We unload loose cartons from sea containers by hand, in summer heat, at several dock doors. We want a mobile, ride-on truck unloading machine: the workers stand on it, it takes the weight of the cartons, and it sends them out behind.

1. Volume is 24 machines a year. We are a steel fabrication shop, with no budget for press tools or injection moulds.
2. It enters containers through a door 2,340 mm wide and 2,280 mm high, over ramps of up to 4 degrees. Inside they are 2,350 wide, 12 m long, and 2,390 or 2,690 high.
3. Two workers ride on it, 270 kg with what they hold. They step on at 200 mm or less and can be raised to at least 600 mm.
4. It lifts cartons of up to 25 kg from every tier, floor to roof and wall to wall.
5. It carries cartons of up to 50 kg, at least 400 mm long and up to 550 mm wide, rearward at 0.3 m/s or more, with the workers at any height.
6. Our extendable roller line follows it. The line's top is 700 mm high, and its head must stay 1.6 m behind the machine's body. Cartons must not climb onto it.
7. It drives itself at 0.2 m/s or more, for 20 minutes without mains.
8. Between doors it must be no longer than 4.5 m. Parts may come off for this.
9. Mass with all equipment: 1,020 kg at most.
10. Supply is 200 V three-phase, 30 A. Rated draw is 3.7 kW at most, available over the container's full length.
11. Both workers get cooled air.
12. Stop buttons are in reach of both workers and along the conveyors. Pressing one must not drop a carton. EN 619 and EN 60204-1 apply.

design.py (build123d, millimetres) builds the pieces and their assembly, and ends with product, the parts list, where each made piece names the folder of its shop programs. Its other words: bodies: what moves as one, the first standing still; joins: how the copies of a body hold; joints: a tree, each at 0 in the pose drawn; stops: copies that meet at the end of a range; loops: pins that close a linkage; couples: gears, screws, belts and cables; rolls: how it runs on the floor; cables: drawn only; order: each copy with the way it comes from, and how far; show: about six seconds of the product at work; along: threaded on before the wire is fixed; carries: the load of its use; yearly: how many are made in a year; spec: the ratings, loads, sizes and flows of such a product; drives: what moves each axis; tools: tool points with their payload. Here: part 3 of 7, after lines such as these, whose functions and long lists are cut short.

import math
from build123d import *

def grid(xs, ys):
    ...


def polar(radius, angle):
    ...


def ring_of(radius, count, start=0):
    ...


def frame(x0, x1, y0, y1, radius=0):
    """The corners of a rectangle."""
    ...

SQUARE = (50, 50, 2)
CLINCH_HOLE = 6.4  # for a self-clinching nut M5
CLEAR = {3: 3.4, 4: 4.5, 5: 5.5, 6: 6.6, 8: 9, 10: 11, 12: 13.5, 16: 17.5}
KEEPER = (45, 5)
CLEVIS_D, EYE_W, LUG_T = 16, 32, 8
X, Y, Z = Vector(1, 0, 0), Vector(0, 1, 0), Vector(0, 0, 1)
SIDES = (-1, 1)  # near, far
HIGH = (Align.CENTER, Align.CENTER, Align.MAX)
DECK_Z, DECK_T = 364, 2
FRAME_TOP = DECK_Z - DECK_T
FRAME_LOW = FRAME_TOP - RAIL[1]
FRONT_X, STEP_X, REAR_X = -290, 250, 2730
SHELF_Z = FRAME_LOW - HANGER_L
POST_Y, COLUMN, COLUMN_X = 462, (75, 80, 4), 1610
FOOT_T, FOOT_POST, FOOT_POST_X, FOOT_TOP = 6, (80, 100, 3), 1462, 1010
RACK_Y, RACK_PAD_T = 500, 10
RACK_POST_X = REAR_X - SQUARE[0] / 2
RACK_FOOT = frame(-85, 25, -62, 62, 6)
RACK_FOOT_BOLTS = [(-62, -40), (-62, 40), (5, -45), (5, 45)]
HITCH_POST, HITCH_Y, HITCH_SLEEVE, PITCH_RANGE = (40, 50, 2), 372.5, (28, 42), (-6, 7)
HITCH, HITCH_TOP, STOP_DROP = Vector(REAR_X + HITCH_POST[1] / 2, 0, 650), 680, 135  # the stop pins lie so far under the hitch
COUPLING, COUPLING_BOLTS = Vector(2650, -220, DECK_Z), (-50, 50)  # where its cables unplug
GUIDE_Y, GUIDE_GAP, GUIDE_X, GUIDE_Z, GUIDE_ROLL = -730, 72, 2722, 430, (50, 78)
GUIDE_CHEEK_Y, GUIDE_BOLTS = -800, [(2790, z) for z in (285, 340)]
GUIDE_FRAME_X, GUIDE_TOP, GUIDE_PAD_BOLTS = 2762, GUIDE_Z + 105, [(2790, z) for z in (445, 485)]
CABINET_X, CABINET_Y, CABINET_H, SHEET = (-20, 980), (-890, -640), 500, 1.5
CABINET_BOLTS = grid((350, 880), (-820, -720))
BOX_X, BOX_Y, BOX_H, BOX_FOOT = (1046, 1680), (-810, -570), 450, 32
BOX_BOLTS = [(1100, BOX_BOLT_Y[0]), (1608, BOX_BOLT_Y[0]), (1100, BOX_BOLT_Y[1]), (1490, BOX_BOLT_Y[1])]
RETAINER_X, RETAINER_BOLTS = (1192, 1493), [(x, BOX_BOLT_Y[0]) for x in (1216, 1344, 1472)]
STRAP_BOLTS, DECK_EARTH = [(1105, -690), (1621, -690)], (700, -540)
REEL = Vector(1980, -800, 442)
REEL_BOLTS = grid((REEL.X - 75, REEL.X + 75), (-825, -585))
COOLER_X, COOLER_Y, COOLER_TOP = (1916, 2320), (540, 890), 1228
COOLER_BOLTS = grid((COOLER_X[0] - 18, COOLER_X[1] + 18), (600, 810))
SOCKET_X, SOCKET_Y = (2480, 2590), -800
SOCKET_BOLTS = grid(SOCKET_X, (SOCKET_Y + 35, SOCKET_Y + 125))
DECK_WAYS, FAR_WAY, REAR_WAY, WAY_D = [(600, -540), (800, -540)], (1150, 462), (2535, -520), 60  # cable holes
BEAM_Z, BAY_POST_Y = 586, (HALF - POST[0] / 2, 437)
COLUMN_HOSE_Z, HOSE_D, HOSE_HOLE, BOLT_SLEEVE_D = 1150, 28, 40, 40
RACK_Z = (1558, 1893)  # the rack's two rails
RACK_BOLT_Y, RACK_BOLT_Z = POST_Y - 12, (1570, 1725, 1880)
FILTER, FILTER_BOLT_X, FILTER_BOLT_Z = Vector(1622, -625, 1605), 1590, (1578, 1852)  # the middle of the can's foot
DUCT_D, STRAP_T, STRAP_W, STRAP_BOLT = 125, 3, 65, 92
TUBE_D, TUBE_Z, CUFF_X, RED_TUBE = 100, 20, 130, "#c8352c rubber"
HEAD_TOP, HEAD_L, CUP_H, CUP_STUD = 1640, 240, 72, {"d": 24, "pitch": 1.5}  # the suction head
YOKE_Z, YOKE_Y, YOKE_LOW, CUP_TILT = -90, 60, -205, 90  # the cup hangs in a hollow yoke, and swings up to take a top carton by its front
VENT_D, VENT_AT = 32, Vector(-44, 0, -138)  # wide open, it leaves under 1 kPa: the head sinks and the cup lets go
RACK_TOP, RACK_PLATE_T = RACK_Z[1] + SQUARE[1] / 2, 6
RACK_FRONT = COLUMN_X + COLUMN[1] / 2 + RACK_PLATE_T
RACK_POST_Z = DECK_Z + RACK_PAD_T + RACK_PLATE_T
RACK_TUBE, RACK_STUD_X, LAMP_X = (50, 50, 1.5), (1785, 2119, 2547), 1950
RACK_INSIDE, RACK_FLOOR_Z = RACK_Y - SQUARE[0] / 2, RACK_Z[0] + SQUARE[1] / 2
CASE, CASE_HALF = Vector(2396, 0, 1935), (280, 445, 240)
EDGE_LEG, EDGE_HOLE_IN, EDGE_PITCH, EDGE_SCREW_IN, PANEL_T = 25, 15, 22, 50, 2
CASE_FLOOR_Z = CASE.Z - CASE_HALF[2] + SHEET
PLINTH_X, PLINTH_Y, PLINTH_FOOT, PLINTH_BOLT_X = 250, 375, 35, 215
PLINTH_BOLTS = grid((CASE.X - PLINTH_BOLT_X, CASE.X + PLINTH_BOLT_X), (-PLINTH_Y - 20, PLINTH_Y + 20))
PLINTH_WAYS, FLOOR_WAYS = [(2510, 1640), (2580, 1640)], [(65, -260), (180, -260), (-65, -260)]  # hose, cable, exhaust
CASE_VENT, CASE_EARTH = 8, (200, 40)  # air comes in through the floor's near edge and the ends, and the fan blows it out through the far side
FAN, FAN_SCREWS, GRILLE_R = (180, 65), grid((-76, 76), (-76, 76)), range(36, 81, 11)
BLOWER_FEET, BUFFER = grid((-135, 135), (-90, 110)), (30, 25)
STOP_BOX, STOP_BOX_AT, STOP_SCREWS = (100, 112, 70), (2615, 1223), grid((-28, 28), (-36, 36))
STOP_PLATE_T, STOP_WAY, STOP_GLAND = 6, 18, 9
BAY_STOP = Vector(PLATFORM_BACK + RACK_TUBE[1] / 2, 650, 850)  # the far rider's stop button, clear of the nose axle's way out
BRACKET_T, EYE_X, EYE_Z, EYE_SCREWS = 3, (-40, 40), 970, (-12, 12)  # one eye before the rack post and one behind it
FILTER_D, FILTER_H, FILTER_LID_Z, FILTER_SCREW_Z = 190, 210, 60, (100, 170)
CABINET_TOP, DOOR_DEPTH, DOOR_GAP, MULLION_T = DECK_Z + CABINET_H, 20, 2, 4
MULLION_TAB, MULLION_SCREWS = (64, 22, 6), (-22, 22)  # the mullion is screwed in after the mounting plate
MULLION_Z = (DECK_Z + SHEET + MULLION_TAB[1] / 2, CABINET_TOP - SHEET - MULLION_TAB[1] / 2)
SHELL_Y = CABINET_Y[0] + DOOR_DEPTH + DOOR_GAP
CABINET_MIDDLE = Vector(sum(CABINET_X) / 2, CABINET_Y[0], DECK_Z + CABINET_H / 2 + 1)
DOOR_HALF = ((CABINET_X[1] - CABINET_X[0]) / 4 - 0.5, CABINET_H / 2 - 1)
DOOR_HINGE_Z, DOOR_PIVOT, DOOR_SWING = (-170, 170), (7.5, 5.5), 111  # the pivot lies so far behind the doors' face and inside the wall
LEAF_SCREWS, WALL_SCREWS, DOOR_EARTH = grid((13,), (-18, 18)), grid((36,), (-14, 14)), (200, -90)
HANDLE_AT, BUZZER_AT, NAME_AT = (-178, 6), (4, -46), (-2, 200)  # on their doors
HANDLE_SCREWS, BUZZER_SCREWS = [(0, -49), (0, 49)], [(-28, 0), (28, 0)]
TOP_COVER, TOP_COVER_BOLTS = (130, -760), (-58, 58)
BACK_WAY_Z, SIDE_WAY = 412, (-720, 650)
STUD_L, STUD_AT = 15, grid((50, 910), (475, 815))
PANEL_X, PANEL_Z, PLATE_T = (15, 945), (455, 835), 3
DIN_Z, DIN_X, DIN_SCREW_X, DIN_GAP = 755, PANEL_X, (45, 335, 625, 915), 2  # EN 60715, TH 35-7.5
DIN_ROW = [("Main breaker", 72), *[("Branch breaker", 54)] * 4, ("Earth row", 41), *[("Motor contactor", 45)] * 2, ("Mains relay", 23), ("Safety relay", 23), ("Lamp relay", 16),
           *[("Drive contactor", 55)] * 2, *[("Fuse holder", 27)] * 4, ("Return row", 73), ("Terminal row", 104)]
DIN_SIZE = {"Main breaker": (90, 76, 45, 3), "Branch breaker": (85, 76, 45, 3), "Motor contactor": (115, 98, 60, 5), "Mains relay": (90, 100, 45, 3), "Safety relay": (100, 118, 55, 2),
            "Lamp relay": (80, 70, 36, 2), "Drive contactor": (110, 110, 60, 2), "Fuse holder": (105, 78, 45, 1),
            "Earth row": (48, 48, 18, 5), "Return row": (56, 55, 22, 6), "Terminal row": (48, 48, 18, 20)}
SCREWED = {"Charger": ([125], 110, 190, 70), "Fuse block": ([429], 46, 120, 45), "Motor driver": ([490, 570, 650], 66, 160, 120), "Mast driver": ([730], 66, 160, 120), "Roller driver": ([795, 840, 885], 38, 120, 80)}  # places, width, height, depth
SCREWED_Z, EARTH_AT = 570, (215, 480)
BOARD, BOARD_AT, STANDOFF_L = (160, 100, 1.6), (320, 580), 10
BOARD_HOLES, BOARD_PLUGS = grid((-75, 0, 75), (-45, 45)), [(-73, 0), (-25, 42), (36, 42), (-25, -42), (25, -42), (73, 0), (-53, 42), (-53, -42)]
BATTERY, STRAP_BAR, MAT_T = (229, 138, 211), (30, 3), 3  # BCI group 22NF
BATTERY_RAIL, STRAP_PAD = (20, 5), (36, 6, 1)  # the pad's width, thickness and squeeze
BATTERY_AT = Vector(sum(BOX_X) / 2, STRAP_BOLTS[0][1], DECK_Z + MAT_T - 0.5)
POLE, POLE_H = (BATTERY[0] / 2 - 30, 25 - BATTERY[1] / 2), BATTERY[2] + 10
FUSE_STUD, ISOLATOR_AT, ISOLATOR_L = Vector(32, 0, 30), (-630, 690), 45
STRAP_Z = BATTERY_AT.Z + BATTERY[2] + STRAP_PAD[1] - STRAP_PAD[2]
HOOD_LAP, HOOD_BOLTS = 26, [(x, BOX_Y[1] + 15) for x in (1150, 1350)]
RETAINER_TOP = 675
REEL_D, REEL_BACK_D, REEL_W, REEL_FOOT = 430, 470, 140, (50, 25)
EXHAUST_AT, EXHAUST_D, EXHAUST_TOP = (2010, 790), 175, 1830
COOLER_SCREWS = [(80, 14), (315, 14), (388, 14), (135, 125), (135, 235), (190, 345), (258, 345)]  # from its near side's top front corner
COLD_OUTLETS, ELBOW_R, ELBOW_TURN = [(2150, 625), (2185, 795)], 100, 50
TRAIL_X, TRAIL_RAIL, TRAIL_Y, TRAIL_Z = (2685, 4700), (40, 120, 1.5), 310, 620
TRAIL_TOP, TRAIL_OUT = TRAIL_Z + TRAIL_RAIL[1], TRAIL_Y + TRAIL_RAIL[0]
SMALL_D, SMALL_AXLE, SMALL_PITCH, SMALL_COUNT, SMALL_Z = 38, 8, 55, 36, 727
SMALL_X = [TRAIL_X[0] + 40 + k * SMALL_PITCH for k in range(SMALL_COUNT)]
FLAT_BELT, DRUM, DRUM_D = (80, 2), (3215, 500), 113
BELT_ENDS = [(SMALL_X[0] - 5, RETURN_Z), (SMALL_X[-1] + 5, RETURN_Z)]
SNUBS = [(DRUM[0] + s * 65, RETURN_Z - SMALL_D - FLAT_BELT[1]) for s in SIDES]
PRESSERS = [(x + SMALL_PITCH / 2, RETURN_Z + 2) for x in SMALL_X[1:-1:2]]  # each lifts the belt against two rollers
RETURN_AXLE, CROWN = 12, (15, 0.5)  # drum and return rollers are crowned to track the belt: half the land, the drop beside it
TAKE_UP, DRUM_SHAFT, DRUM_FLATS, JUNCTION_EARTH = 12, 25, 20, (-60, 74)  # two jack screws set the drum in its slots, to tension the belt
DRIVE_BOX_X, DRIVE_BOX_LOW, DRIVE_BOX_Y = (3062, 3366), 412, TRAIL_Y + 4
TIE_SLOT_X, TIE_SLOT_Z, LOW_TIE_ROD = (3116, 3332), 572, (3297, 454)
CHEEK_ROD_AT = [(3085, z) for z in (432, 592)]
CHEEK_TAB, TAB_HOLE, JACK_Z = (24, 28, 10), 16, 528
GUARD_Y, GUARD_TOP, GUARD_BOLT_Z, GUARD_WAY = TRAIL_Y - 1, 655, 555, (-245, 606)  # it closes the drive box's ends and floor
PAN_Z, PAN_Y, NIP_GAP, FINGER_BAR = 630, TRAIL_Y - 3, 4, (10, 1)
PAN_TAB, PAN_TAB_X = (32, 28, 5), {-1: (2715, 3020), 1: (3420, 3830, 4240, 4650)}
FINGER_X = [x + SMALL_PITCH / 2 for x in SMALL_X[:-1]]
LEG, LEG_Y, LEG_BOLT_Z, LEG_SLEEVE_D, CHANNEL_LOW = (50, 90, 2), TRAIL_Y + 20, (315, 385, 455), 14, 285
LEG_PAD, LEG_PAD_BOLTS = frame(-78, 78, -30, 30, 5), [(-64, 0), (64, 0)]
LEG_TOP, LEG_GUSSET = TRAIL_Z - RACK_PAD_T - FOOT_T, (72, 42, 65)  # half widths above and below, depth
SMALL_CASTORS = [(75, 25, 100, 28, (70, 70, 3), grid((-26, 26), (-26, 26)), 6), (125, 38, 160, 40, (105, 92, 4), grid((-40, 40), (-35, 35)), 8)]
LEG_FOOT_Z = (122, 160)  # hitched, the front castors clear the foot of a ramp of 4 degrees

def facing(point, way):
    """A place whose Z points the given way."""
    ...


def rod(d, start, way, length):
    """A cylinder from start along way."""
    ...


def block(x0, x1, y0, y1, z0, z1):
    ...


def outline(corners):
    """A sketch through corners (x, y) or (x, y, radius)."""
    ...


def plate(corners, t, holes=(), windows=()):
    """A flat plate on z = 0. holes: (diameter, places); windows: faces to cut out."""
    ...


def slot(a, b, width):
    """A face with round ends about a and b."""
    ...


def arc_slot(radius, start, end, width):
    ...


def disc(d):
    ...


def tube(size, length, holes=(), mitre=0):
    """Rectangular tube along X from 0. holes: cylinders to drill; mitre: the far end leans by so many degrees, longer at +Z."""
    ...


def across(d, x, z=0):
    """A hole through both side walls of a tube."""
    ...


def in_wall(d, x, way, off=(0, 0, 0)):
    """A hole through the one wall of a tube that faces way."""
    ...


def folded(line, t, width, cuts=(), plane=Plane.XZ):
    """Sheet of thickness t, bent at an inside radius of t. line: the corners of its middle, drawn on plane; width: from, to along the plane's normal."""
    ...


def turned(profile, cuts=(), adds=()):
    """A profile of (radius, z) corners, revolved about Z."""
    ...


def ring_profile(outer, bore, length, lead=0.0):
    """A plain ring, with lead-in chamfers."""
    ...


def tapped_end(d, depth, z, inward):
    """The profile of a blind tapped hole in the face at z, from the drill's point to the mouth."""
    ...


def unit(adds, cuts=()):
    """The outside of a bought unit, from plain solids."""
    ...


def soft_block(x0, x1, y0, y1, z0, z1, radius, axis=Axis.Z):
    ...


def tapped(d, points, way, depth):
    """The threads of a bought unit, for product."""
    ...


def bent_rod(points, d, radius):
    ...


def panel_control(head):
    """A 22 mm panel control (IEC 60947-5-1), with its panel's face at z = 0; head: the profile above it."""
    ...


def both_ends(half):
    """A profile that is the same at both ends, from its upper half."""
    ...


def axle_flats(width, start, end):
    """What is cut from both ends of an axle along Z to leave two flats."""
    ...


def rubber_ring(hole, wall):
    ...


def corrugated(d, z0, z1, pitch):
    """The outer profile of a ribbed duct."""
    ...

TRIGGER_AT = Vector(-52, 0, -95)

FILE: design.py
def make_control_head():
    r, trunnion = TUBE_D / 2, YOKE_Y - 8
    body = turned([(r, 0), (r + 5, 0), (r + 5, -65), (42, -70), (42, -183, 12), (0, -183), (0, -165), (20, -165), (20, -60), (r, -45)])
    grip = bent_rod([(-35, 0, -78), (-135, 0, -78), (-135, 0, -171), (-24, 0, -171)], 22, 28)
    return unit([body, grip, rod(22, (0, -trunnion, YOKE_Z), Y, 2 * trunnion), rod(VENT_D + 8, VENT_AT, X, 14), rod(8, TRIGGER_AT - Y * 14, Y, 28),
                 block(-56, -38, -14, -8.2, -101, -85), block(-56, -38, 8.2, 14, -101, -85)],
                [rod(VENT_D, VENT_AT, X, -VENT_AT.X), rod(40, (0, 0, -60), -Z, 60), rod(16, (0, -trunnion, YOKE_Z), Y, 2 * trunnion)])


def make_cup_yoke():
    path = [(0, -YOKE_Y, YOKE_Z), (0, -YOKE_Y, YOKE_LOW), (0, YOKE_Y, YOKE_LOW), (0, YOKE_Y, YOKE_Z)]
    eyes, seats, ways = ([rod(d, (0, s * 42.2, YOKE_Z), Y * s, length) for s in SIDES] for d, length in ((34, 32), (22.1, 10), (16, 27)))
    return unit([bent_rod(path, 22, 28), *eyes, rod(36, (0, 0, -HEAD_L), Z, HEAD_L + YOKE_LOW + 13)],
                [bent_rod(path, 14, 28), *seats, *ways, rod(CUP_STUD["d"], (0, 0, -HEAD_L), Z, 26), rod(18, (0, 0, -HEAD_L), Z, HEAD_L + YOKE_LOW + 9)])


def make_valve_lever():
    with BuildPart() as lever:
        with BuildSketch(Plane.XZ):
            add(outline([(-45, -90.5), (-60, -90.5), (-64, -104), (-105, -108), (-105, -116), (-56, -116), (-52, -146), (-45, -146)]))
            with Locations((TRIGGER_AT.X, TRIGGER_AT.Z)):
                Circle(4.05, mode=Mode.SUBTRACT)
        extrude(amount=8, both=True)
        add(rod(VENT_D + 8, VENT_AT - X * 0.1, -X, 4))
    return lever.part


def make_suction_cup():
    return turned([(9, 24), (12, 24), (12, 0), (50, 0), (72, -16), (56, -30), (72, -44), (58, -56), (75, -CUP_H), (71, -CUP_H), (53, -56), (66, -44), (51, -30), (66, -16), (48, -8), (9, -8)])


def make_rack_post():
    return tube(SQUARE, RACK_TOP - DECK_T - RACK_POST_Z)


def make_rack_post_cap():
    return plate(frame(-SQUARE[0] / 2, SQUARE[0] / 2, -SQUARE[1] / 2, SQUARE[1] / 2, 4), DECK_T)


def make_rack_foot():
    return plate(RACK_FOOT, RACK_PLATE_T, [(CLEAR[8], RACK_FOOT_BOLTS)])


def make_rack_rail():
    return tube(RACK_TUBE, RACK_POST_X - SQUARE[0] / 2 - RACK_FRONT)


def make_rack_stud():
    return tube(RACK_TUBE, RACK_Z[1] - RACK_Z[0] - RACK_TUBE[1])


def make_rack_bar():
    return tube(RACK_TUBE, 2 * RACK_INSIDE)


def make_rack_end_plate():
    middle, half = sum(RACK_Z) / 2, (RACK_Z[1] - RACK_Z[0] + RACK_TUBE[1]) / 2
    return plate(frame(RACK_BOLT_Y - 18, RACK_Y + RACK_TUBE[0] / 2, -half, half, 4), RACK_PLATE_T, [(CLEAR[8], [(RACK_BOLT_Y, z - middle) for z in RACK_BOLT_Z])])


def make_rack_floor():
    return plate(frame(RACK_STUD_X[1] - RACK_TUBE[0] / 2, REAR_X, -RACK_INSIDE, RACK_INSIDE), SHEET, [(CLEAR[6], PLINTH_BOLTS)])


def make_lamp_pad():
    return plate(frame(-22, 22, -22, 22, 4), RACK_PAD_T, [(8, [(0, 0)])])


def make_work_lamp():
    return unit([rod(8, (0, 0, 0), -Z, 9), rod(34, (0, 0, 0), Z, 20), rod(16, (0, 0, 20), Z, 95), soft_block(-16, 16, -14, 14, 105, 150, 5), rod(46, (54, 0, 170), -X, 95), rod(62, (-41, 0, 170), -X, 25)],
                [rod(52, (-66, 0, 170), X, 3)])


STOP_HOLES = [(CLEAR[5], STOP_SCREWS), (STOP_WAY, [(0, 0)])]

def make_stop_bracket():
    return plate(frame(-STOP_BOX[0] / 2 - 3, REAR_X - 6 - STOP_BOX_AT[0], -STOP_BOX[1] / 2 - 3, STOP_BOX[1] / 2 + 3, 4), STOP_PLATE_T, STOP_HOLES)


def make_bay_stop_post():
    return tube(RACK_TUBE, BAY_STOP.Z - STOP_PLATE_T - BEAM_Z + 26)


def make_bay_stop_plate():
    return plate(frame(-STOP_BOX[0] / 2, STOP_BOX[0] / 2, -STOP_BOX[1] / 2, STOP_BOX[1] / 2, 6), STOP_PLATE_T, STOP_HOLES)


STOP_STATION = "stop button in a 100 x 112 box, mushroom head, 2 NC, 24 V, with a gland in its back"


def make_stop_box():
    w, h, depth = STOP_BOX
    case = [soft_block(k - w / 2, w / 2 - k, k - h / 2, h / 2 - k, low, high, 6 - k) for k, low, high in ((0, 0, depth - 16), (1, depth - 16, depth - 15), (0, depth - 15, depth))]
    lid_screws = [rod(9, (0, s * (h / 2 - 13), depth), Z, 2) for s in SIDES]
    return unit([*case, *lid_screws, rod(STOP_WAY - 2, (0, 0, 0), -Z, STOP_GLAND)], [rod(22, (0, 0, depth - 45), Z, 45), *[rod(5, (x, y, 0), Z, 9) for x, y in STOP_SCREWS]])


def make_stop_head():
    return panel_control([(15, 0), (15, 10), (9, 10), (9, 16), (18, 17), (18, 27, 7)])


def make_sensor_tab():
    return plate(frame(EYE_X[0] - 12, EYE_X[1] + 12, -20, 20, 4), BRACKET_T, [(CLEAR[5], grid(EYE_X, EYE_SCREWS))])


EYE_THREADS = tapped(5, [(0, y, 0) for y in EYE_SCREWS], Z, 8)


def make_full_sensor():
    return unit([soft_block(-11, 11, -22, 22, 0, 34, 3), rod(14, (0, 8, 34), Z, 2)], [rod(5, (0, y, 0), Z, 8) for y in EYE_SCREWS])


def make_reflector():
    return unit([soft_block(-22.5, 22.5, -20, 20, 0, 10, 3)], [rod(5, (0, y, 0), Z, 8) for y in EYE_SCREWS])


def case_edge(axis, perforated=True):
    """An angle for the edges along that axis: its corner lies on X, its legs along Y and Z."""
    half, screw = CASE_HALF[axis] - (EDGE_LEG + 0.5 if axis < 2 else 0), CASE_HALF[axis] - EDGE_SCREW_IN
    count, t = round(2 * screw / EDGE_PITCH), SHEET / 2
    holes = [(CLEAR[5] if k in (0, count) else 8, screw * (2 * k / count - 1)) for k in range(0, count + 1, 1 if perforated else count)]
    cuts = [rod(d, start + X * x, way, SHEET) for d, x in holes for start, way in ((Y * EDGE_HOLE_IN, Z), (Z * EDGE_HOLE_IN, Y))]
    return folded([(EDGE_LEG, t), (t, t), (t, EDGE_LEG)], SHEET, (-half, half), cuts, Plane.YZ)


def make_short_case_edge():
    return case_edge(0)


def make_low_case_edge():
    return case_edge(0, perforated=False)


def make_long_case_edge():
    return case_edge(1, perforated=False)


def make_upright_case_edge():
    return case_edge(2)


CORNER_SCREWS = [(EDGE_SCREW_IN, EDGE_HOLE_IN), (EDGE_HOLE_IN, EDGE_SCREW_IN)]


def make_case_corner():
    return plate([(4, 4, 3), (60, 4, 2), (60, 24, 2), (24, 60, 2), (4, 60, 2)], SHEET, [(CLEAR[5], CORNER_SCREWS), (12, [(EDGE_HOLE_IN + 6, EDGE_HOLE_IN + 6)])])


def panel_screws(a, b):
    return [(i * (a - u), k * (b - v)) for i, k in grid(SIDES, SIDES) for u, v in CORNER_SCREWS]


def case_panel(a, b, holes=(), vents=()):
    """A panel of the face whose half sizes are a and b."""
    edge = SHEET + PANEL_T + 0.5
    return plate(frame(edge - a, a - edge, edge - b, b - edge), PANEL_T, [(CLINCH_HOLE, panel_screws(a, b)), *holes], vents)


def make_case_side():
    return case_panel(CASE_HALF[0], CASE_HALF[2])


def make_vented_case_side():
    return case_panel(CASE_HALF[0], CASE_HALF[2], [(CLEAR[5], FAN_SCREWS)], [arc_slot(r, a + 12, a + 78, CASE_VENT) for r in GRILLE_R for a in range(0, 360, 90)])


FAN_NAME = "axial fan 180 x 65, 200 V 45 W, 600 m3/h, impedance protected"


def make_case_fan():
    """Its outlet lies on z = 0."""
    half, depth = FAN[0] / 2, FAN[1]
    housing = plate(frame(-half, half, -half, half, 8), depth, [(FAN[0] - 6, [(0, 0)])])
    return unit([housing, rod(60, (0, 0, 0), Z, 20), block(-half, half, -3, 3, 0, 6), block(-3, 3, -half, half, 0, 6), rod(10, (0, 0, 20), Z, 20), rod(20, (0, 0, 40), Z, 4)],
                [rod(5, (x, y, 0), Z, 12) for x, y in FAN_SCREWS])


def make_fan_rotor():
    hub = turned([(5.1, 20.2), (34, 20.2), (34, 58), (0, 58), (0, 44.2), (10.2, 44.2), (10.2, 39.8), (5.1, 39.8)])
    return unit([hub, *[block(26, 82, -20, 20, -1, 1).moved(Rot(0, 0, angle) * Pos(0, 0, 39) * Rot(40, 0, 0)) for angle in range(0, 360, 72)]])


def make_case_end():
    return case_panel(*CASE_HALF[1:], [(70, [(-365, z) for z in (155, 50, -150)])])


def make_case_lid():
    return case_panel(*CASE_HALF[:2])


def make_case_floor():
    return case_panel(*CASE_HALF[:2], [(CLEAR[6], BLOWER_FEET), (WAY_D, FLOOR_WAYS)], [slot((x, -410), (x, -384), CASE_VENT) for x in range(-208, 209, 13)])


PLINTH_H = CASE_FLOOR_Z - RACK_FLOOR_Z - SHEET


def plinth_side(ways):
    """Its face lies on y = 0 and its foot points to -Y."""
    holes = [rod(CLEAR[6], (s * PLINTH_BOLT_X, -20, 0), Z, DECK_T) for s in SIDES] + [rod(WAY_D, (x - CASE.X, 0, z - RACK_FLOOR_Z - SHEET), Y, DECK_T) for x, z in ways]
    return folded([(-PLINTH_FOOT, DECK_T / 2), (DECK_T / 2, DECK_T / 2), (DECK_T / 2, PLINTH_H)], DECK_T, (-PLINTH_X, PLINTH_X), holes, Plane.YZ)


def make_near_plinth_side():
    return plinth_side(PLINTH_WAYS)


def make_far_plinth_side():
    return plinth_side([(CASE.X - FLOOR_WAYS[2][0], PLINTH_WAYS[0][1])])


def make_plinth_end():
    return plate(frame(DECK_T - PLINTH_Y, PLINTH_Y - DECK_T, 0, PLINTH_H), DECK_T)


def make_blower_mount():
    return unit([rod(BUFFER[0], (0, 0, 0), Z, BUFFER[1])], [rod(6, (0, 0, 0), Z, 10), rod(6, (0, 0, BUFFER[1]), -Z, 10)])


BLOWER_INLET, BLOWER_OUTLET, OUTLET_D = Vector(FLOOR_WAYS[0][0], -150, 58), Vector(FLOOR_WAYS[2][0], -150, 58), 32


def make_blower():
    x, y, z = BLOWER_INLET
    fins = [block(-3, 3, -130, 90, 80, 98).moved(Pos(0, 0, 200) * Rot(0, angle, 0)) for angle in range(-100, 101, 25) if angle]
    return unit([soft_block(-150, 150, -110, 130, 0, 4, 10), block(-60, 60, -100, 130, 4, 130), *[rod(100, (s * x, y + 25, z), Y, 290) for s in SIDES], rod(HOSE_D + 12, BLOWER_INLET, Y, 25), rod(OUTLET_D + 12, BLOWER_OUTLET, Y, 25),
                 rod(168, (0, -140, 200), Y, 290), rod(186, (0, -205, 200), Y, 70), *fins, soft_block(-50, 50, -90, 20, 275, 330, 8), rod(330, (0, 150, 200), Y, 130), rod(150, (0, 280, 200), Y, 15)],
                [rod(HOSE_D, BLOWER_INLET, Y, 200), rod(OUTLET_D, BLOWER_OUTLET, Y, 200), *[rod(CLEAR[6], (a, b, 0), Z, 4) for a, b in BLOWER_FEET]])


FILTER_FACE = -POST_Y - COLUMN[0] / 2
FILTER_OFF = FILTER_FACE - FILTER.Y - FILTER_D / 2 - 4  # the bracket's height


def make_filter_bracket():
    """Drawn against the column's face, at the height of the can's foot."""
    t, (low, high) = BRACKET_T / 2, (z - FILTER.Z for z in FILTER_BOLT_Z)
    line = [(-t, low - 14), (-t, low + 24), (t - FILTER_OFF, low + 24), (t - FILTER_OFF, high - 24), (-t, high - 24), (-t, high + 14)]
    holes = [rod(CLEAR[8], (FILTER_BOLT_X, 0, z), -Y, BRACKET_T) for z in (low, high)] + [rod(CLEAR[8], (FILTER.X, -FILTER_OFF, z), Y, BRACKET_T) for z in FILTER_SCREW_Z]
    return folded(line, BRACKET_T, (FILTER_BOLT_X - 15, FILTER.X + 22), holes, Plane.YZ)


FILTER_NAME = "inline vacuum filter 190, 5 micron paper element, three toggle clips"
FILTER_BOSS = [(0, FILTER_D / 2 + 4, z) for z in FILTER_SCREW_Z]


def make_filter_can():
    r, h, z, bore = FILTER_D / 2, FILTER_H, FILTER_LID_Z, HOSE_D / 2
    profile = [(r - 1.2, z), (r + 3, z), (r + 3, z + 6), (r, z + 8), (r, h - 6, 14), (24, h), (24, h + 45), (19, h + 45), (19, h + 65), (bore, h + 65), (bore, h - 7.2), (r - 1.2, h - 7.2, 12)]
    return turned(profile, [rod(8, p, -Y, 12) for p in FILTER_BOSS], [block(-14, 14, r - 11, r + 4, FILTER_SCREW_Z[0] - 14, FILTER_SCREW_Z[1] + 12)])


def make_filter_lid():
    r, z, bore = FILTER_D / 2, FILTER_LID_Z, HOSE_D / 2
    toggles = [block(r + 3, r + 11, -9, 9, z - 22, z + 48).moved(Rot(0, 0, angle)) for angle in (-30, -150, 180)]
    return turned([(bore, -45), (20, -45), (20, 0), (r - 10, 4, 22), (r, z - 8), (r + 3, z - 6), (r + 3, z), (r - 1.2, z), (r - 11, 6, 20), (bore, 6)], adds=toggles)


def make_filter_element():
    return turned([(0, 40), (70, 40), (70, FILTER_H - 7.2), (40, FILTER_H - 7.2), (40, 45), (0, 45)])


def make_cabinet_shell():
    t = SHEET / 2
    line = [(SHELL_Y, CABINET_TOP - t), (CABINET_Y[1] - t, CABINET_TOP - t), (CABINET_Y[1] - t, DECK_Z + t), (SHELL_Y, DECK_Z + t)]
    holes = [rod(CLEAR[6], (x, y, DECK_Z), Z, SHEET) for x, y in CABINET_BOLTS] + [rod(WAY_D, (x, CABINET_Y[1], BACK_WAY_Z), -Y, SHEET) for x, y in DECK_WAYS]
    x, y = TOP_COVER
    holes += [soft_block(x - 45, x + 45, y - 30, y + 30, CABINET_TOP - SHEET, CABINET_TOP, 5), *[rod(CLEAR[6], (x + k, y, CABINET_TOP), -Z, SHEET) for k in TOP_COVER_BOLTS]]
    return folded(line, SHEET, (CABINET_X[0] + SHEET, CABINET_X[1] - SHEET), holes, Plane.YZ)


def cabinet_side(holes, windows):
    hinges = [(CABINET_Y[0] + y, CABINET_MIDDLE.Z + z + k) for z in DOOR_HINGE_Z for y, k in WALL_SCREWS]
    corners = [(SHELL_Y, DECK_Z), (CABINET_Y[1], DECK_Z, 2 * SHEET), (CABINET_Y[1], CABINET_TOP, 2 * SHEET), (SHELL_Y, CABINET_TOP)]
    return plate(corners, SHEET, [(CLEAR[5], hinges), *holes], windows)


def make_cabinet_front_side():
    return cabinet_side([], [slot((-800, z + k * 12), (-700, z + k * 12), 5) for z in (420, 750) for k in range(6)])  # vents


def make_cabinet_rear_side():
    return cabinet_side([(WAY_D, [SIDE_WAY])], [])


def make_mullion():
    (low, high), a, b = MULLION_Z, MULLION_TAB[0] / 2, MULLION_TAB[1] / 2 - 0.5
    half = [(a, low - b, 3), (a, low + b, 3), (20, low + b, 3), (20, high - b, 3), (a, high - b, 3), (a, high + b, 3)]
    return plate([*half, *[(-x, z, r) for x, z, r in half[::-1]]], MULLION_T, [(CLEAR[5], grid(MULLION_SCREWS, MULLION_Z))])


def make_mullion_tab():
    width, height, t = MULLION_TAB
    return plate(frame(-width / 2, width / 2, -height / 2, height / 2), t, [(5, grid(MULLION_SCREWS, (0,)))])


def door(hinge_side, cuts):
    """A tray with its face on z = 0, centred."""
    (a, b), t, relief = DOOR_HALF, SHEET / 2, 2 * SHEET + 0.5
    hinges = [rod(CLEAR[5], (hinge_side * a, z + k, -y), X * -hinge_side, SHEET) for z in DOOR_HINGE_Z for y, k in LEAF_SCREWS]
    return unit([folded([(t - p, -DOOR_DEPTH), (t - p, -t), (p - t, -t), (p - t, -DOOR_DEPTH)], SHEET, (relief - q, q - relief), plane=plane)
                 for p, q, plane in ((a, b, Plane.XZ), (b, a, Plane.YZ))], [*hinges, *cuts])


def make_left_door():
    return door(-1, [])


def make_right_door():
    x, y = HANDLE_AT
    screws = [Vector(middle) + Vector(p) for middle, points in ((HANDLE_AT, HANDLE_SCREWS), (BUZZER_AT, BUZZER_SCREWS)) for p in points]
    return door(1, [soft_block(x - 12, x + 12, y - 40, y + 40, -SHEET, 0, 2), rod(12, BUZZER_AT, -Z, SHEET), *[rod(CLEAR[4], p, -Z, SHEET) for p in screws]])


def make_door_lip():
    return plate(frame(-12, 12, 24 - DOOR_HALF[1], DOOR_HALF[1] - 24, 2), DOOR_GAP)


DOOR_HINGE = "concealed gooseneck cabinet hinge 46 x 52, four M5"


def make_door_hinge():
    """X runs back from the doors' face, and Z inward from the wall."""
    x, z = DOOR_PIVOT
    neck = [block(x - 4.5, x + 0.5, -10, 10, z, 28), block(x - 4.5, 30, -10, 10, 22.5, 28), block(24.5, 30, -10, 10, 0, 28)]
    return unit([rod(9, (x, -10, z), Y, 20), *neck, soft_block(24.5, 46, -22, 22, 0, 8, 3)], [rod(4.1, (x, -10, z), Y, 20), *[rod(5, (a, b, 0), Z, 8) for a, b in WALL_SCREWS]])


def make_hinge_leaf():
    x, z = DOOR_PIVOT
    return unit([rod(4, (x, -20, z), Y, 40), *[block(3.2, 19, *sorted((s * 10.2, s * 26)), 0, 10) for s in SIDES]], [rod(5, (a, b, 0), Z, 8) for a, b in LEAF_SCREWS])


LATCH_Z, LATCH_RAMP = -DOOR_DEPTH - DOOR_GAP - MULLION_T - 0.5, (18, 20)  # with play for the coat; the tongue's lead-in: length, angle
DOOR_HANDLE = "flush lift-and-turn cabinet handle 31 x 110, quarter turn with detents, square 7"


def make_door_handle():
    return unit([soft_block(-15.5, 15.5, -55, 55, 0, 6, 3), soft_block(-11.8, 11.8, -39.8, 39.8, LATCH_Z + 0.3, 0, 3)],
                [block(-9.5, -8, -38, 20, 1, 6), block(8, 9.5, -38, 20, 1, 6), block(-8, 8, -38, -28, -6, 6), rod(12, (0, 31, 5), Z, 1),
                 rod(14.1, (0, 0, LATCH_Z), Z, 18.1), rod(18.1, (0, 0, LATCH_Z + 13.9), Z, 4.2), *[rod(4, (x, y, 0), Z, 5) for x, y in HANDLE_SCREWS]])


def make_handle_spindle():
    return unit([rod(14, (0, 0, LATCH_Z), Z, 18), rod(18, (0, 0, LATCH_Z + 14), Z, 4), block(-3.5, 3.5, -3.5, 3.5, LATCH_Z - 2.7, LATCH_Z)], [rod(5, (0, 0, LATCH_Z - 2.7), Z, 12)])


def make_latch_tongue():
    """Its leading edge is bent away from the mullion, and draws the door shut."""
    t, (run, drop) = BRACKET_T / 2, polar(*LATCH_RAMP)
    cuts = [block(-40, 10, -40, -10, -20, 20), block(-3.6, 3.6, -3.6, 3.6, 0, BRACKET_T)]
    return folded([(10, t), (-12, t), (-12 - run, t - drop)], BRACKET_T, (-64, 10), cuts, Plane.YZ)


def make_buzzer():
    slots = [Solid.extrude(arc_slot(r, a - 28, a + 28, 3).moved(Pos(0, 0, 9)), Z * 3) for r in (20, 28) for a in range(0, 360, 90)]
    return unit([soft_block(-40, 40, -40, 40, 0, 12, 12)], [*slots, rod(18, (0, 0, 11), Z, 1), *[rod(4, (x, y, 0), Z, 6) for x, y in BUZZER_SCREWS]])


def make_name_plate():
    return plate(frame(-153, 153, -20, 20, 2), DECK_T)


def make_top_cover():
    return plate(frame(-70, 70, -45, 45, 6), BRACKET_T, [(CLEAR[6], [(x, 0) for x in TOP_COVER_BOLTS]), (CLEAR[5], [(0, y) for y in EYE_SCREWS]), (8, [(0, 0)])])  # it carries the roof sensor


PLATE_STUD = ring_profile(16, 6, STUD_L)


def make_plate_stud():
    return turned(PLATE_STUD)


EARTH_BOSS = ring_profile(20, 6, STUD_L)


def make_earth_boss():
    """Welded on; its face and thread stay bare."""
    return turned(EARTH_BOSS)


def ears(name):
    """Where the screws of a unit on the mounting plate go."""
    places, width, height, depth = SCREWED[name]
    return [(x, SCREWED_Z + s * (height / 2 + 7)) for x in places for s in SIDES]


PLATE_SCREWS = [(x, DIN_Z) for x in DIN_SCREW_X] + [p for name in SCREWED for p in ears(name)] + [EARTH_AT]


def make_mounting_plate():
    return plate(frame(*PANEL_X, *PANEL_Z, 5), PLATE_T, [(CLEAR[6], STUD_AT), (CLINCH_HOLE, PLATE_SCREWS), (3, [(BOARD_AT[0] + x, BOARD_AT[1] + y) for x, y in BOARD_HOLES])])


def make_hat_rail():
    with BuildPart() as rail:
        with BuildSketch(Plane.YZ.offset(DIN_X[0])):
            half = [(13.5, 0), (13.5, 6.5), (17.5, 6.5), (17.5, 7.5), (12.5, 7.5), (12.5, 1)]
            add(outline([*half, *[(-y, z) for y, z in half[::-1]]]))
        extrude(amount=DIN_X[1] - DIN_X[0])
        add([rod(CLEAR[5], (x, 0, 0), Z, 1) for x in DIN_SCREW_X], mode=Mode.SUBTRACT)
    return rail.part


def din_unit(name):
    """A unit that clips on the hat rail."""
    height, depth, nose, poles = DIN_SIZE[name]
    half, top = dict(DIN_ROW)[name] / 2, depth - 14
    terminals = [rod(min(6, round(1.3 * half / poles)), (half * ((2 * k + 1) / poles - 1), s * (height / 2 - 7), top - 8), Z, 8) for k in range(poles) for s in SIDES]
    return unit([block(-half, half, -height / 2, height / 2, 4, top), soft_block(-half, half, -nose / 2, nose / 2, top - 5, depth, 2, Axis.X)],
                [block(-half, half, -17.5, 17.5, 6.5, 7.5), block(-half, half, -17, 17, 4, 6.5), *terminals])


def make_main_breaker():
    return din_unit("Main breaker")


def make_branch_breaker():
    return din_unit("Branch breaker")


def make_motor_contactor():
    return din_unit("Motor contactor")


def make_mains_relay():
    return din_unit("Mains relay")


def make_safety_relay():
    return din_unit("Safety relay")


def make_lamp_relay():
    return din_unit("Lamp relay")


def make_drive_contactor():
    return din_unit("Drive contactor")


def make_fuse_holder():
    return din_unit("Fuse holder")


def make_earth_row():
    return din_unit("Earth row")


def make_return_row():
    return din_unit("Return row")


def make_terminal_row():
    return din_unit("Terminal row")


def eared_unit(name):
    """A finned unit on a base with two ears, with its plug sockets on the front."""
    places, width, height, depth = SCREWED[name]
    a, b = width / 2, height / 2
    fins = [block(a - 12, a, -b, b, z, z + 5) for z in range(10, depth - 10, 10)]
    sockets = [block(4 - a, 16 - a, y, y + 26, depth - 8, depth) for y in (8 - b, -13, b - 34)]
    return unit([block(-a, a, -b - 14, b + 14, 0, DECK_T), block(-a, a, -b, b, DECK_T, depth)], [*fins, *sockets, *[rod(CLEAR[5], (0, s * (b + 7), 0), Z, DECK_T) for s in SIDES]])


def make_charger():
    return eared_unit("Charger")


def make_fuse_block():
    return eared_unit("Fuse block")


def make_motor_driver():
    return eared_unit("Motor driver")


def make_mast_driver():
    return eared_unit("Mast driver")


def make_roller_driver():
    return eared_unit("Roller driver")


def make_board_pillar():
    with BuildPart() as pillar:
        with BuildSketch():
            RegularPolygon(2.75, 6, major_radius=False)
        extrude(amount=STANDOFF_L)
        Cylinder(1.5, 5, align=HIGH)
        add(rod(3, (0, 0, STANDOFF_L), -Z, 6), mode=Mode.SUBTRACT)
    return pillar.part


def make_control_board():
    return plate(frame(-BOARD[0] / 2, BOARD[0] / 2, -BOARD[1] / 2, BOARD[1] / 2), BOARD[2], [(3.2, BOARD_HOLES)])


def make_cable_ring():
    return rubber_ring(WAY_D, DECK_T)


def box_holes(points, z=DECK_Z):
    return [rod(CLEAR[6], (x, y, z), Z, 3 * SHEET) for x, y in points]


BOX_TOP = DECK_Z + BOX_H


def make_box_front():
    t = SHEET / 2
    line = [(BOX_Y[0] - BOX_FOOT, DECK_Z + t), (BOX_Y[0] + t, DECK_Z + t), (BOX_Y[0] + t, BOX_TOP - t), (BOX_Y[1] + HOOD_LAP, BOX_TOP - t)]
    return folded(line, SHEET, BOX_X, box_holes(BOX_BOLTS[:2] + RETAINER_BOLTS) + box_holes(HOOD_BOLTS, BOX_TOP - 2 * SHEET), Plane.YZ)


def make_box_back():
    t = SHEET / 2
    line = [(BOX_Y[1] + BOX_FOOT, DECK_Z + t), (BOX_Y[1] - t, DECK_Z + t), (BOX_Y[1] - t, BOX_TOP - 3 * t), (BOX_Y[1] + HOOD_LAP, BOX_TOP - 3 * t)]
    return folded(line, SHEET, BOX_X, box_holes(BOX_BOLTS[2:]) + box_holes(HOOD_BOLTS, BOX_TOP - 2 * SHEET), Plane.YZ)


def box_end(hole):
    y0, y1 = BOX_Y[0] + SHEET, BOX_Y[1] - SHEET
    corners = [(y0, DECK_Z + 4), (y1, DECK_Z + 4), (y1, BOX_TOP - SHEET), (y0, BOX_TOP - SHEET, SHEET + 0.2)]
    return plate(corners, SHEET, [hole], [slot((-740, z), (-640, z), 5) for z in (740, 755, 770)])  # vents


def make_box_end():
    return box_end((WAY_D, [SIDE_WAY]))


def make_box_rear_end():
    return box_end((22.3, [ISOLATOR_AT]))


def make_battery_isolator():
    """Its body lies behind the wall, and its knob passes the nut."""
    return unit([rod(56, (0, 0, 0), -Z, ISOLATOR_L), rod(22, (0, 0, 0), Z, 14), soft_block(-10, 10, -3, 3, 14, 36, 2), *[rod(10, (0, s * 14, -ISOLATOR_L), -Z, 12) for s in SIDES]],
                [rod(7, (0, -3, 28), Y, 6)])


def make_box_retainer():
    t, z = BRACKET_T / 2, DECK_Z + SHEET
    with BuildPart() as retainer:
        add(folded([(BOX_Y[0] - BOX_FOOT - 2, z + t), (BOX_Y[0] - t, z + t), (BOX_Y[0] - t, RETAINER_TOP)], BRACKET_T, RETAINER_X, box_holes(RETAINER_BOLTS), Plane.YZ))
        fillet(retainer.edges().filter_by(Axis.Y).group_by(Axis.Z)[-1], 15)
    return retainer.part


def make_battery():
    a, b, h = BATTERY[0] / 2, BATTERY[1] / 2, BATTERY[2]
    poles = [(s * POLE[0], POLE[1], h) for s in SIDES]
    return unit([soft_block(-a, a, -b, b, 0, h, 6), *[rod(18, p, Z, POLE_H - h) for p in poles]], [rod(6, p, Z, POLE_H - h) for p in poles])


def make_battery_fuse():
    """A bar on the pole; the fuse and the cable's lug sit on an insulated stud beside it."""
    x, _, z = FUSE_STUD
    return unit([soft_block(-11, x + 11, -11, 11, 0, 3, 5), soft_block(x - 11, x + 11, -11, 11, 3, 15, 5), rod(18, (x, 0, 15), Z, z - 15)], [rod(CLEAR[6], (0, 0, 0), Z, 3)])


def make_battery_mat():
    return unit([soft_block(-225, 225, -68, 68, 0, MAT_T, 5)])


def make_battery_rail():
    return plate([(-225, 0), (225, 0), (225, BATTERY_RAIL[0], 5), (-225, BATTERY_RAIL[0], 5)], BATTERY_RAIL[1])


def make_strap_pad():
    width, t = STRAP_PAD[:2]
    return unit([soft_block(-220, 220, -width / 2, width / 2, -t, 0, 3)])


def make_battery_strap():
    t, foot = STRAP_BAR[1] / 2, BATTERY_AT.X - STRAP_BOLTS[0][0]
    half = [(foot + 12, t), (BATTERY[0] + 3 * t, t), (BATTERY[0] + 3 * t, STRAP_Z - DECK_Z + t)]
    return folded([*half, *[(-x, z) for x, z in half[::-1]]], 2 * t, (-STRAP_BAR[0] / 2, STRAP_BAR[0] / 2), [rod(CLEAR[6], (s * foot, 0, 0), Z, 2 * t) for s in SIDES])


REEL_NAME = "spring cable reel 430, 15 m of 4 x 5.5 mm2, slip rings 200 V 30 A, on its stand"
REEL_YELLOW, REEL_BACK = "#d2a612 paint", REEL_W + 45  # along Z from the front flange, the stand lies at -REEL_BACK


def make_reel_stand():
    floor, (w, h) = SHELF_Z - REEL.Z, REEL_FOOT
    bolts = [(x - REEL.X, floor, REEL.Y - y) for x, y in REEL_BOLTS]
    feet = [block(x - w / 2, x + w / 2, floor, floor + h, -235, 45) for x in {p[0] for p in bolts}]
    with BuildPart() as stand:
        add(plate([(-100, floor + h), (100, floor + h), (55, 50, 40), (-55, 50, 40)], 10).moved(Pos(0, 0, -REEL_BACK - 10)))
        add([*feet, rod(40, (0, 0, -REEL_BACK), Z, REEL_BACK + 40), rod(90, (0, 0, 8.2), Z, 60), rod(70, (0, 0, -REEL_BACK - 10), -Z, 40)])
        add([rod(CLEAR[8], p, Y, h) for p in bolts], mode=Mode.SUBTRACT)
    return stand.part


def make_reel_drum():
    r, back, w = REEL_D / 2, REEL_BACK_D / 2, REEL_W
    profile = [(20.1, 0.2 - REEL_BACK), (145, 0.2 - REEL_BACK, 10), (145, -w - 3), (back - 12, -w - 3), (back, -w - 10), (back, -w - 6), (back - 11, -w), (110, -w), (110, -3), (r - 11, -3), (r, 3), (r, 7), (r - 12, 0),
               (135, 0), (135, 32), (118, 34), (110, 100, 22), (0, 103), (0, 99), (106, 96, 20), (112, 8), (20.1, 8)]
    ribs = [plate([(110, 32), (134, 32), (110, 70)], 5).moved(Rot(0, 0, angle) * Rot(90, 0, 0) * Pos(0, 0, -2.5)) for angle in range(0, 360, 30)]
    bolts = [rod(10, (x, y, 32), Z, 7) for x, y in ring_of(126, 6, 15)]
    elbow = bent_rod([(-116, -45, 27), (-160, -45, 27), (-160, 45, 27)], 48, 30)
    gland = [plate(ring_of(19, 6), 11).moved(facing((-160, 45, 27), Y)), rod(26, (-160, 45, 27), Y, 24)]
    clamp = [part.moved(Rot(0, 0, 55)) for part in (block(150, 190, -10, 10, 0, 24), rod(11, (156, 0, 24), Z, 5), rod(11, (184, 0, 24), Z, 5))]
    return turned(profile, adds=[*ribs, *bolts, elbow, *gland, *clamp], cuts=[Solid.extrude(arc_slot(172, -22, 8, 26), -Z * 3)])


def make_reel_coil():
    return turned([(110, -REEL_W), (165, -REEL_W, 8), (165, -3, 8), (110, -3)])


def make_guide_lug():
    return plate(frame(REAR_X, REAR_X + 85, FRAME_LOW, FRAME_TOP), RACK_PAD_T, [(8, GUIDE_BOLTS)])


def make_guide_cheek():
    return plate(frame(REAR_X + 2, REAR_X + 85, FRAME_LOW - 4, GUIDE_Z + 97, 6), FOOT_T, [(CLEAR[8], GUIDE_BOLTS + GUIDE_PAD_BOLTS)])


GUIDE_ROLLS = [(GUIDE_X, GUIDE_Y + s * GUIDE_GAP / 2) for s in SIDES]


def make_guide_shelf():
    return plate(frame(GUIDE_X - 30, REAR_X + 85, GUIDE_CHEEK_Y, GUIDE_Y + 70, 5), LUG_T, [(8, GUIDE_ROLLS)])


def make_guide_frame():
    return plate(frame(GUIDE_CHEEK_Y, GUIDE_Y + 70, GUIDE_Z, GUIDE_TOP, 3), BRACKET_T, windows=[outline(frame(GUIDE_Y - 45, GUIDE_Y + 50, GUIDE_Z + 10, GUIDE_Z + GUIDE_ROLL[1], 12))])


def make_guide_pad():
    return plate(frame(GUIDE_FRAME_X + BRACKET_T, REAR_X + 80, GUIDE_Z, GUIDE_Z + 70), RACK_PAD_T, [(8, GUIDE_PAD_BOLTS)])


GUIDE_SLEEVE = [(4.2, 0), (12, 0), (12.5, 0.5), (12.5, 2), (8, 2), (8, GUIDE_ROLL[1] + 2), (7.5, GUIDE_ROLL[1] + 2.5), (4.2, GUIDE_ROLL[1] + 2.5)]
GUIDE_ROLLER = ring_profile(GUIDE_ROLL[0], 16.2, GUIDE_ROLL[1], 1.5)


def make_guide_sleeve():
    return turned(GUIDE_SLEEVE)


def make_guide_roller():
    return turned(GUIDE_ROLLER)


def make_guide_washer():
    return plate(disc(26), SHEET, [(8.4, [(0, 0)])])


COUPLER = "two-pole accessory coupler 24 V 50 A, keyed, in a surface case"
SOCKET_HOLES = [(0, y - SOCKET_Y) for x, y in SOCKET_BOLTS[:2]]


def make_deck_socket():
    return unit([soft_block(-28, 28, 0, 140, 0, 4, 4), soft_block(-28, 28, 0, 22, 4, 40, 3), soft_block(-28, 28, 46, 112, 4, 40, 3), block(-28, -14, 20, 48, 4, 40), block(14, 28, 20, 48, 4, 40)],
                [block(-18, 18, 0, 15, 10, 32), *[rod(CLEAR[6], (x, y, 0), Z, 4) for x, y in SOCKET_HOLES]])


def make_deck_plug():
    return unit([block(-18, 18, -14, 15, 10, 32), soft_block(-22, 22, -22, -12, 14, 28, 3)])


COUPLING_NAME, COUPLING_H = "eight-pole connector 200 V 16 A with leading earth, keyed and latched, in a surface case", 112


def make_hitch_socket():
    return unit([soft_block(-22, 22, -60, 60, 0, 4, 4), soft_block(-22, 22, -38, 38, 4, 45, 5)], [block(-16, 16, -30, 30, 30, 45), *[rod(CLEAR[6], (0, y, 0), Z, 4) for y in COUPLING_BOLTS]])


def make_hitch_plug():
    return unit([block(-16, 16, -30, 30, 30, 45), soft_block(-22, 22, -38, 38, 45, 95, 5), rod(30, (0, 0, 95), Z, COUPLING_H - 95)])


BRIDGE_NAME = "eight-pole blanking plug that bridges both stop channels, on a cord, latched in its parking case"


def make_plug_holder():
    return make_hitch_socket()


def make_bridging_plug():
    return unit([block(-16, 16, -30, 30, 30, 45), soft_block(-22, 22, -38, 38, 45, 85, 5)])


COOLER_NAME = "spot cooler 200 V 900 W, 2.5 kW cooling, two outlets, with exhaust"


def make_cooler():
    (x0, x1), (y0, y1), top = COOLER_X, COOLER_Y, COOLER_TOP
    seams = [block(x, x + 2, y0, y0 + 2, DECK_Z, top) for x in (x0 + 22, x1 - 24)] + [block(x0, x1, y0, y0 + 2, top - 24, top - 22)]
    louvres = [block(x0 + 40, x1 - 40, y1 - 6, y1, z, z + 14) for z in range(DECK_Z + 380, top - 70, 28)]
    screws = [rod(12, (x0 + x, y0, top - z), -Y, 3) for x, z in COOLER_SCREWS]
    middle = (y0 + y1) / 2
    switch_panel = [soft_block(x0 - 2, x0, middle - 70, middle + 70, top - 340, top - 90, 6, Axis.X), rod(40, (x0, middle, top - 150), -X, 14)]
    return unit([soft_block(x0, x1, y0, y1, DECK_Z, top, 8), *[block(x0 - 32, x1 + 32, y - 20, y + 20, DECK_Z, DECK_Z + 3) for y in {p[1] for p in COOLER_BOLTS}],
                 soft_block(x0 + 132, x0 + 248, y0 - 3, y0, top - 330, top - 280, 4, Axis.Y), *screws, *switch_panel],
                [block(x0 + 12, x1 - 12, y0 + 25, y1 - 12, DECK_Z + 380, top - 12), block(x0 + 145, x0 + 235, y0 - 3, y0 + 20, top - 320, top - 292), *seams, *louvres,
                 rod(EXHAUST_D - 10, (*EXHAUST_AT, top), -Z, 12), *[rod(DUCT_D - 10, (x, y, top), -Z, 12) for x, y in COLD_OUTLETS], *[rod(CLEAR[6], (x, y, DECK_Z), Z, 3) for x, y in COOLER_BOLTS]])

def make_exhaust_collar():
    return turned(ring_profile(EXHAUST_D + 6, EXHAUST_D - 10, 40))


def make_exhaust_duct():
    top, r = EXHAUST_TOP - COOLER_TOP, EXHAUST_D / 2 - 4.5
    return turned([(r, 40), *corrugated(EXHAUST_D, 40, top, 20), (r, top)])


ELBOW_WAY = Vector(math.sin(math.radians(ELBOW_TURN)), 0, math.cos(math.radians(ELBOW_TURN)))
ELBOW_MOUTH = Z * 60 + ELBOW_WAY * 100


def make_cold_elbow():
    path = [(0, 0, 0), (0, 0, 60), ELBOW_MOUTH]
    return unit([bent_rod(path, DUCT_D + 6, ELBOW_R), rod(DUCT_D + 14, ELBOW_MOUTH, -ELBOW_WAY, 25)], [bent_rod(path, DUCT_D, ELBOW_R)])


def make_trailing_rail():
    return trailing_rail(Y)


def make_far_trailing_rail():
    return trailing_rail(-Y)


def trailing_rail(inward):
    middle = TRAIL_Z + TRAIL_RAIL[1] / 2
    axles = [(SMALL_AXLE, p) for p in [(x, SMALL_Z) for x in SMALL_X] + PRESSERS] + [(RETURN_AXLE, p) for p in BELT_ENDS + SNUBS] + [(FINGER_BAR[0], (x, SMALL_Z)) for x in FINGER_X]
    holes = [in_wall(d + 0.2, x - TRAIL_X[0], inward, (0, 0, z - middle)) for d, (x, z) in axles]
    return tube(TRAIL_RAIL, TRAIL_X[1] - TRAIL_X[0], [*holes, across(HITCH_SLEEVE[0], HITCH.X - TRAIL_X[0], HITCH.Z - middle)])


SMALL_ROLLER = "gravity roller 38 x 612, aluminium, ball bearings, sprung axle 8"


def make_small_roller():
    r, end = SMALL_D / 2, TRAIL_Y - 4
    return turned(both_ends([(r - 1, end - 14), (SMALL_AXLE / 2 + 0.05, end - 14), (SMALL_AXLE / 2 + 0.05, end), (r - 2, end), (r, end - 2)]))


def roller_axle(d):
    r, end = d / 2, TRAIL_Y - 3.9
    return turned(both_ends([(0, TRAIL_Y + 9), (r - 0.5, TRAIL_Y + 9), (r, TRAIL_Y + 8.5), (r, TRAIL_Y), (r + 3, TRAIL_Y), (r + 3, end), (r, end)]))


def make_small_axle():
    return roller_axle(SMALL_AXLE)


RETURN_ROLLER = "crowned belt return roller 38 x 612, steel tube 2, ball bearings 6001, axle 12, 1.5 kN"


def make_return_roller():
    r, end, bore, (land, drop) = SMALL_D / 2, TRAIL_Y - 4, RETURN_AXLE / 2 + 0.05, CROWN
    return turned(both_ends([(r - 2, end - 14), (bore, end - 14), (bore, end), (r - drop, end), (r - drop, FLAT_BELT[0]), (r, land)]))


def make_return_axle():
    return roller_axle(RETURN_AXLE)


DRUM_MOTOR, DRUM_END = "crowned drum motor 113 x 560, 200 V 3-phase 120 W, 16 N m, 60 rpm, shaft 25 with flats 20", DRIVE_BOX_Y + BRACKET_T - 0.3


def make_drum_shell():
    r, bore, (land, drop) = DRUM_D / 2, DRUM_SHAFT / 2 + 0.05, CROWN
    return turned(both_ends([(r - 2, 250), (bore, 250), (bore, 280), (r - 3, 280), (r - drop, 277), (r - drop, FLAT_BELT[0]), (r, land)]))


def make_drum_core():
    return unit([rod(DRUM_SHAFT, (0, 0, -DRUM_END), Z, 2 * DRUM_END), rod(90, (0, 0, -249.9), Z, 170), rod(40, (0, 0, 239.9), Z, 10)],
                [*axle_flats(DRUM_FLATS, DRIVE_BOX_Y, DRUM_END), *[rod(10, (0, 0, s * DRUM_END), Z * -s, 24) for s in SIDES]])


def belt_face(wheels, grow):
    """The region inside a belt that runs anticlockwise round wheels (x, z, radius); a negative radius lies outside it."""
    wheels = [(Vector(x, z), r + grow) for x, z, r in wheels]
    normals = []
    for (a, ra), (b, rb) in zip(wheels, wheels[1:] + wheels[:1]):
        normals.append((b - a).normalized().rotate(Axis.Z, -math.degrees(math.acos((ra - rb) / (b - a).length))))
    edges = []
    for k, (centre, r) in enumerate(wheels):
        after, size = wheels[(k + 1) % len(wheels)]
        edges.append(Edge.make_tangent_arc(centre + normals[k - 1] * r, Z.cross(normals[k - 1]), centre + normals[k] * r))
        edges.append(Edge.make_line(centre + normals[k] * r, after + normals[k] * size))
    return Face(Wire(edges))


def make_flat_belt():
    r, back = SMALL_D / 2, -SMALL_D / 2 - FLAT_BELT[1]
    wheels = [(*BELT_ENDS[0], r), (*SNUBS[0], back), (*DRUM, DRUM_D / 2), (*SNUBS[1], back), (*BELT_ENDS[1], r)]
    for x, z in PRESSERS[::-1]:
        wheels += [(x + SMALL_PITCH / 2, SMALL_Z, back), (x, z, r), (x - SMALL_PITCH / 2, SMALL_Z, back)]
    with BuildPart() as belt:
        with BuildSketch(Plane.XZ):
            add(belt_face(wheels, FLAT_BELT[1]))
            add(belt_face(wheels, 0), mode=Mode.SUBTRACT)
        extrude(amount=FLAT_BELT[0] / 2, both=True)
    return belt.part


def make_drive_cheek():
    corners = [(DRIVE_BOX_X[0], TRAIL_Z), (DRIVE_BOX_X[0], DRIVE_BOX_LOW, 6), (DRIVE_BOX_X[1], DRIVE_BOX_LOW, 6), (DRIVE_BOX_X[1], TRAIL_Z)]
    take_up = slot(*[(DRUM[0], DRUM[1] + s * (TAKE_UP + 3)) for s in SIDES], DRUM_FLATS + 0.3)
    return plate(corners, BRACKET_T, [(CLEAR[8], [LOW_TIE_ROD]), (CLEAR[6], CHEEK_ROD_AT)], [take_up, slot(*[(x, TIE_SLOT_Z) for x in TIE_SLOT_X], CLEAR[8])])


def tab(size, hole):
    width, reach, t = size
    return plate([(-width / 2, 0), (width / 2, 0), (width / 2, reach, 5), (-width / 2, reach, 5)], t, [(hole, [(0, TAB_HOLE)])])


def make_cheek_tab():
    return tab(CHEEK_TAB, 8)


def make_pan_tab():
    return tab(PAN_TAB, CLEAR[5])


def pan_screws(k):
    return grid(PAN_TAB_X[k], (TAB_HOLE - TRAIL_Y, TRAIL_Y - TAB_HOLE))


def belt_pan(k):
    """From the drum guard to the conveyor's front (k = -1) or tail, where it turns up and in to the end roller."""
    t, start, wall = SHEET / 2, DRIVE_BOX_X[k > 0] + k * NIP_GAP, TRAIL_X[k > 0]
    lip = SMALL_X[-1 if k > 0 else 0] + k * (SMALL_D / 2 + NIP_GAP)
    line = [(start + k * t, GUARD_TOP), (start + k * t, PAN_Z + t), (wall - k * t, PAN_Z + t), (wall - k * t, SMALL_Z), (lip, SMALL_Z)]
    return folded(line, SHEET, (-PAN_Y, PAN_Y), [rod(CLINCH_HOLE, (x, y, PAN_Z), Z, SHEET) for x, y in pan_screws(k)])


def make_front_pan():
    return belt_pan(-1)


def make_tail_pan():
    return belt_pan(1)


FINGER_END = TRAIL_OUT - TRAIL_RAIL[2] - 0.5


def make_finger_bar():
    d, wall = FINGER_BAR
    return turned(ring_profile(d, d - 2 * wall, 2 * FINGER_END))


def make_drum_washer():
    return plate(disc(34), KEEPER[1], [(CLEAR[10], [(0, 0)])])


def make_drum_guard():
    t, (x0, x1) = SHEET / 2, DRIVE_BOX_X
    line = [(x0 + t, GUARD_TOP), (x0 + t, DRIVE_BOX_LOW + t), (x1 - t, DRIVE_BOX_LOW + t), (x1 - t, GUARD_TOP)]
    holes = [(WAY_D, *GUARD_WAY), *[(CLEAR[8], s * (DRIVE_BOX_Y - TAB_HOLE), GUARD_BOLT_Z) for s in SIDES]]
    notch = soft_block(DRUM[0] - 16, DRUM[0] + 24, -DRIVE_BOX_Y - 10, 26 - GUARD_Y, DRIVE_BOX_LOW, DRIVE_BOX_LOW + SHEET, 8)  # for the drum's cable
    return folded(line, SHEET, (-GUARD_Y, GUARD_Y), [notch, *[rod(d, (x0, y, z), X, x1 - x0) for d, y, z in holes]])


TIE_ROD = both_ends([*tapped_end(8, 16, DRIVE_BOX_Y, -1), (7.5, DRIVE_BOX_Y), (8, DRIVE_BOX_Y - 0.5)])


def make_tie_rod():
    return turned(TIE_ROD)


CHEEK_ROD = both_ends([*tapped_end(6, 13, DRIVE_BOX_Y, -1), (5.5, DRIVE_BOX_Y), (6, DRIVE_BOX_Y - 0.5)])


def make_cheek_rod():
    return turned(CHEEK_ROD)


def make_leg_pad():
    return plate(LEG_PAD, RACK_PAD_T, [(8, LEG_PAD_BOLTS)])


def make_leg_top():
    return plate(LEG_PAD, FOOT_T, [(CLEAR[8], LEG_PAD_BOLTS)])


def make_leg_gusset():
    top, low, depth = LEG_GUSSET
    return plate([(-top, 0), (-top, -25), (-low, -depth, 5), (low, -depth, 5), (top, -25), (top, 0)], DECK_T)


def make_leg_channel():
    """Its web lies outside the leg, toward -Y."""
    x, y = (LEG[1] + DECK_T) / 2 + 0.5, (LEG[0] + DECK_T) / 2
    return folded([(-x, y), (-x, -y), (x, -y), (x, y)], DECK_T, (CHANNEL_LOW, LEG_TOP), [rod(CLEAR[8], (0, 0, z), -Y, 40) for z in LEG_BOLT_Z], Plane.XY)


def leg(k):
    foot = LEG_FOOT_Z[k] + LUG_T
    return tube(LEG, LEG_BOLT_Z[-1] + 30 - foot, [across(LEG_SLEEVE_D, z - foot) for z in LEG_BOLT_Z])


def make_front_leg():
    return leg(0)


def make_rear_leg():
    return leg(1)


LEG_SLEEVE = ring_profile(LEG_SLEEVE_D, CLEAR[8], LEG[0])


def make_leg_sleeve():
    return turned(LEG_SLEEVE)


def make_front_leg_foot():
    return plate(frame(-52, 52, -38, 38, 5), LUG_T, [(6, SMALL_CASTORS[0][5])])
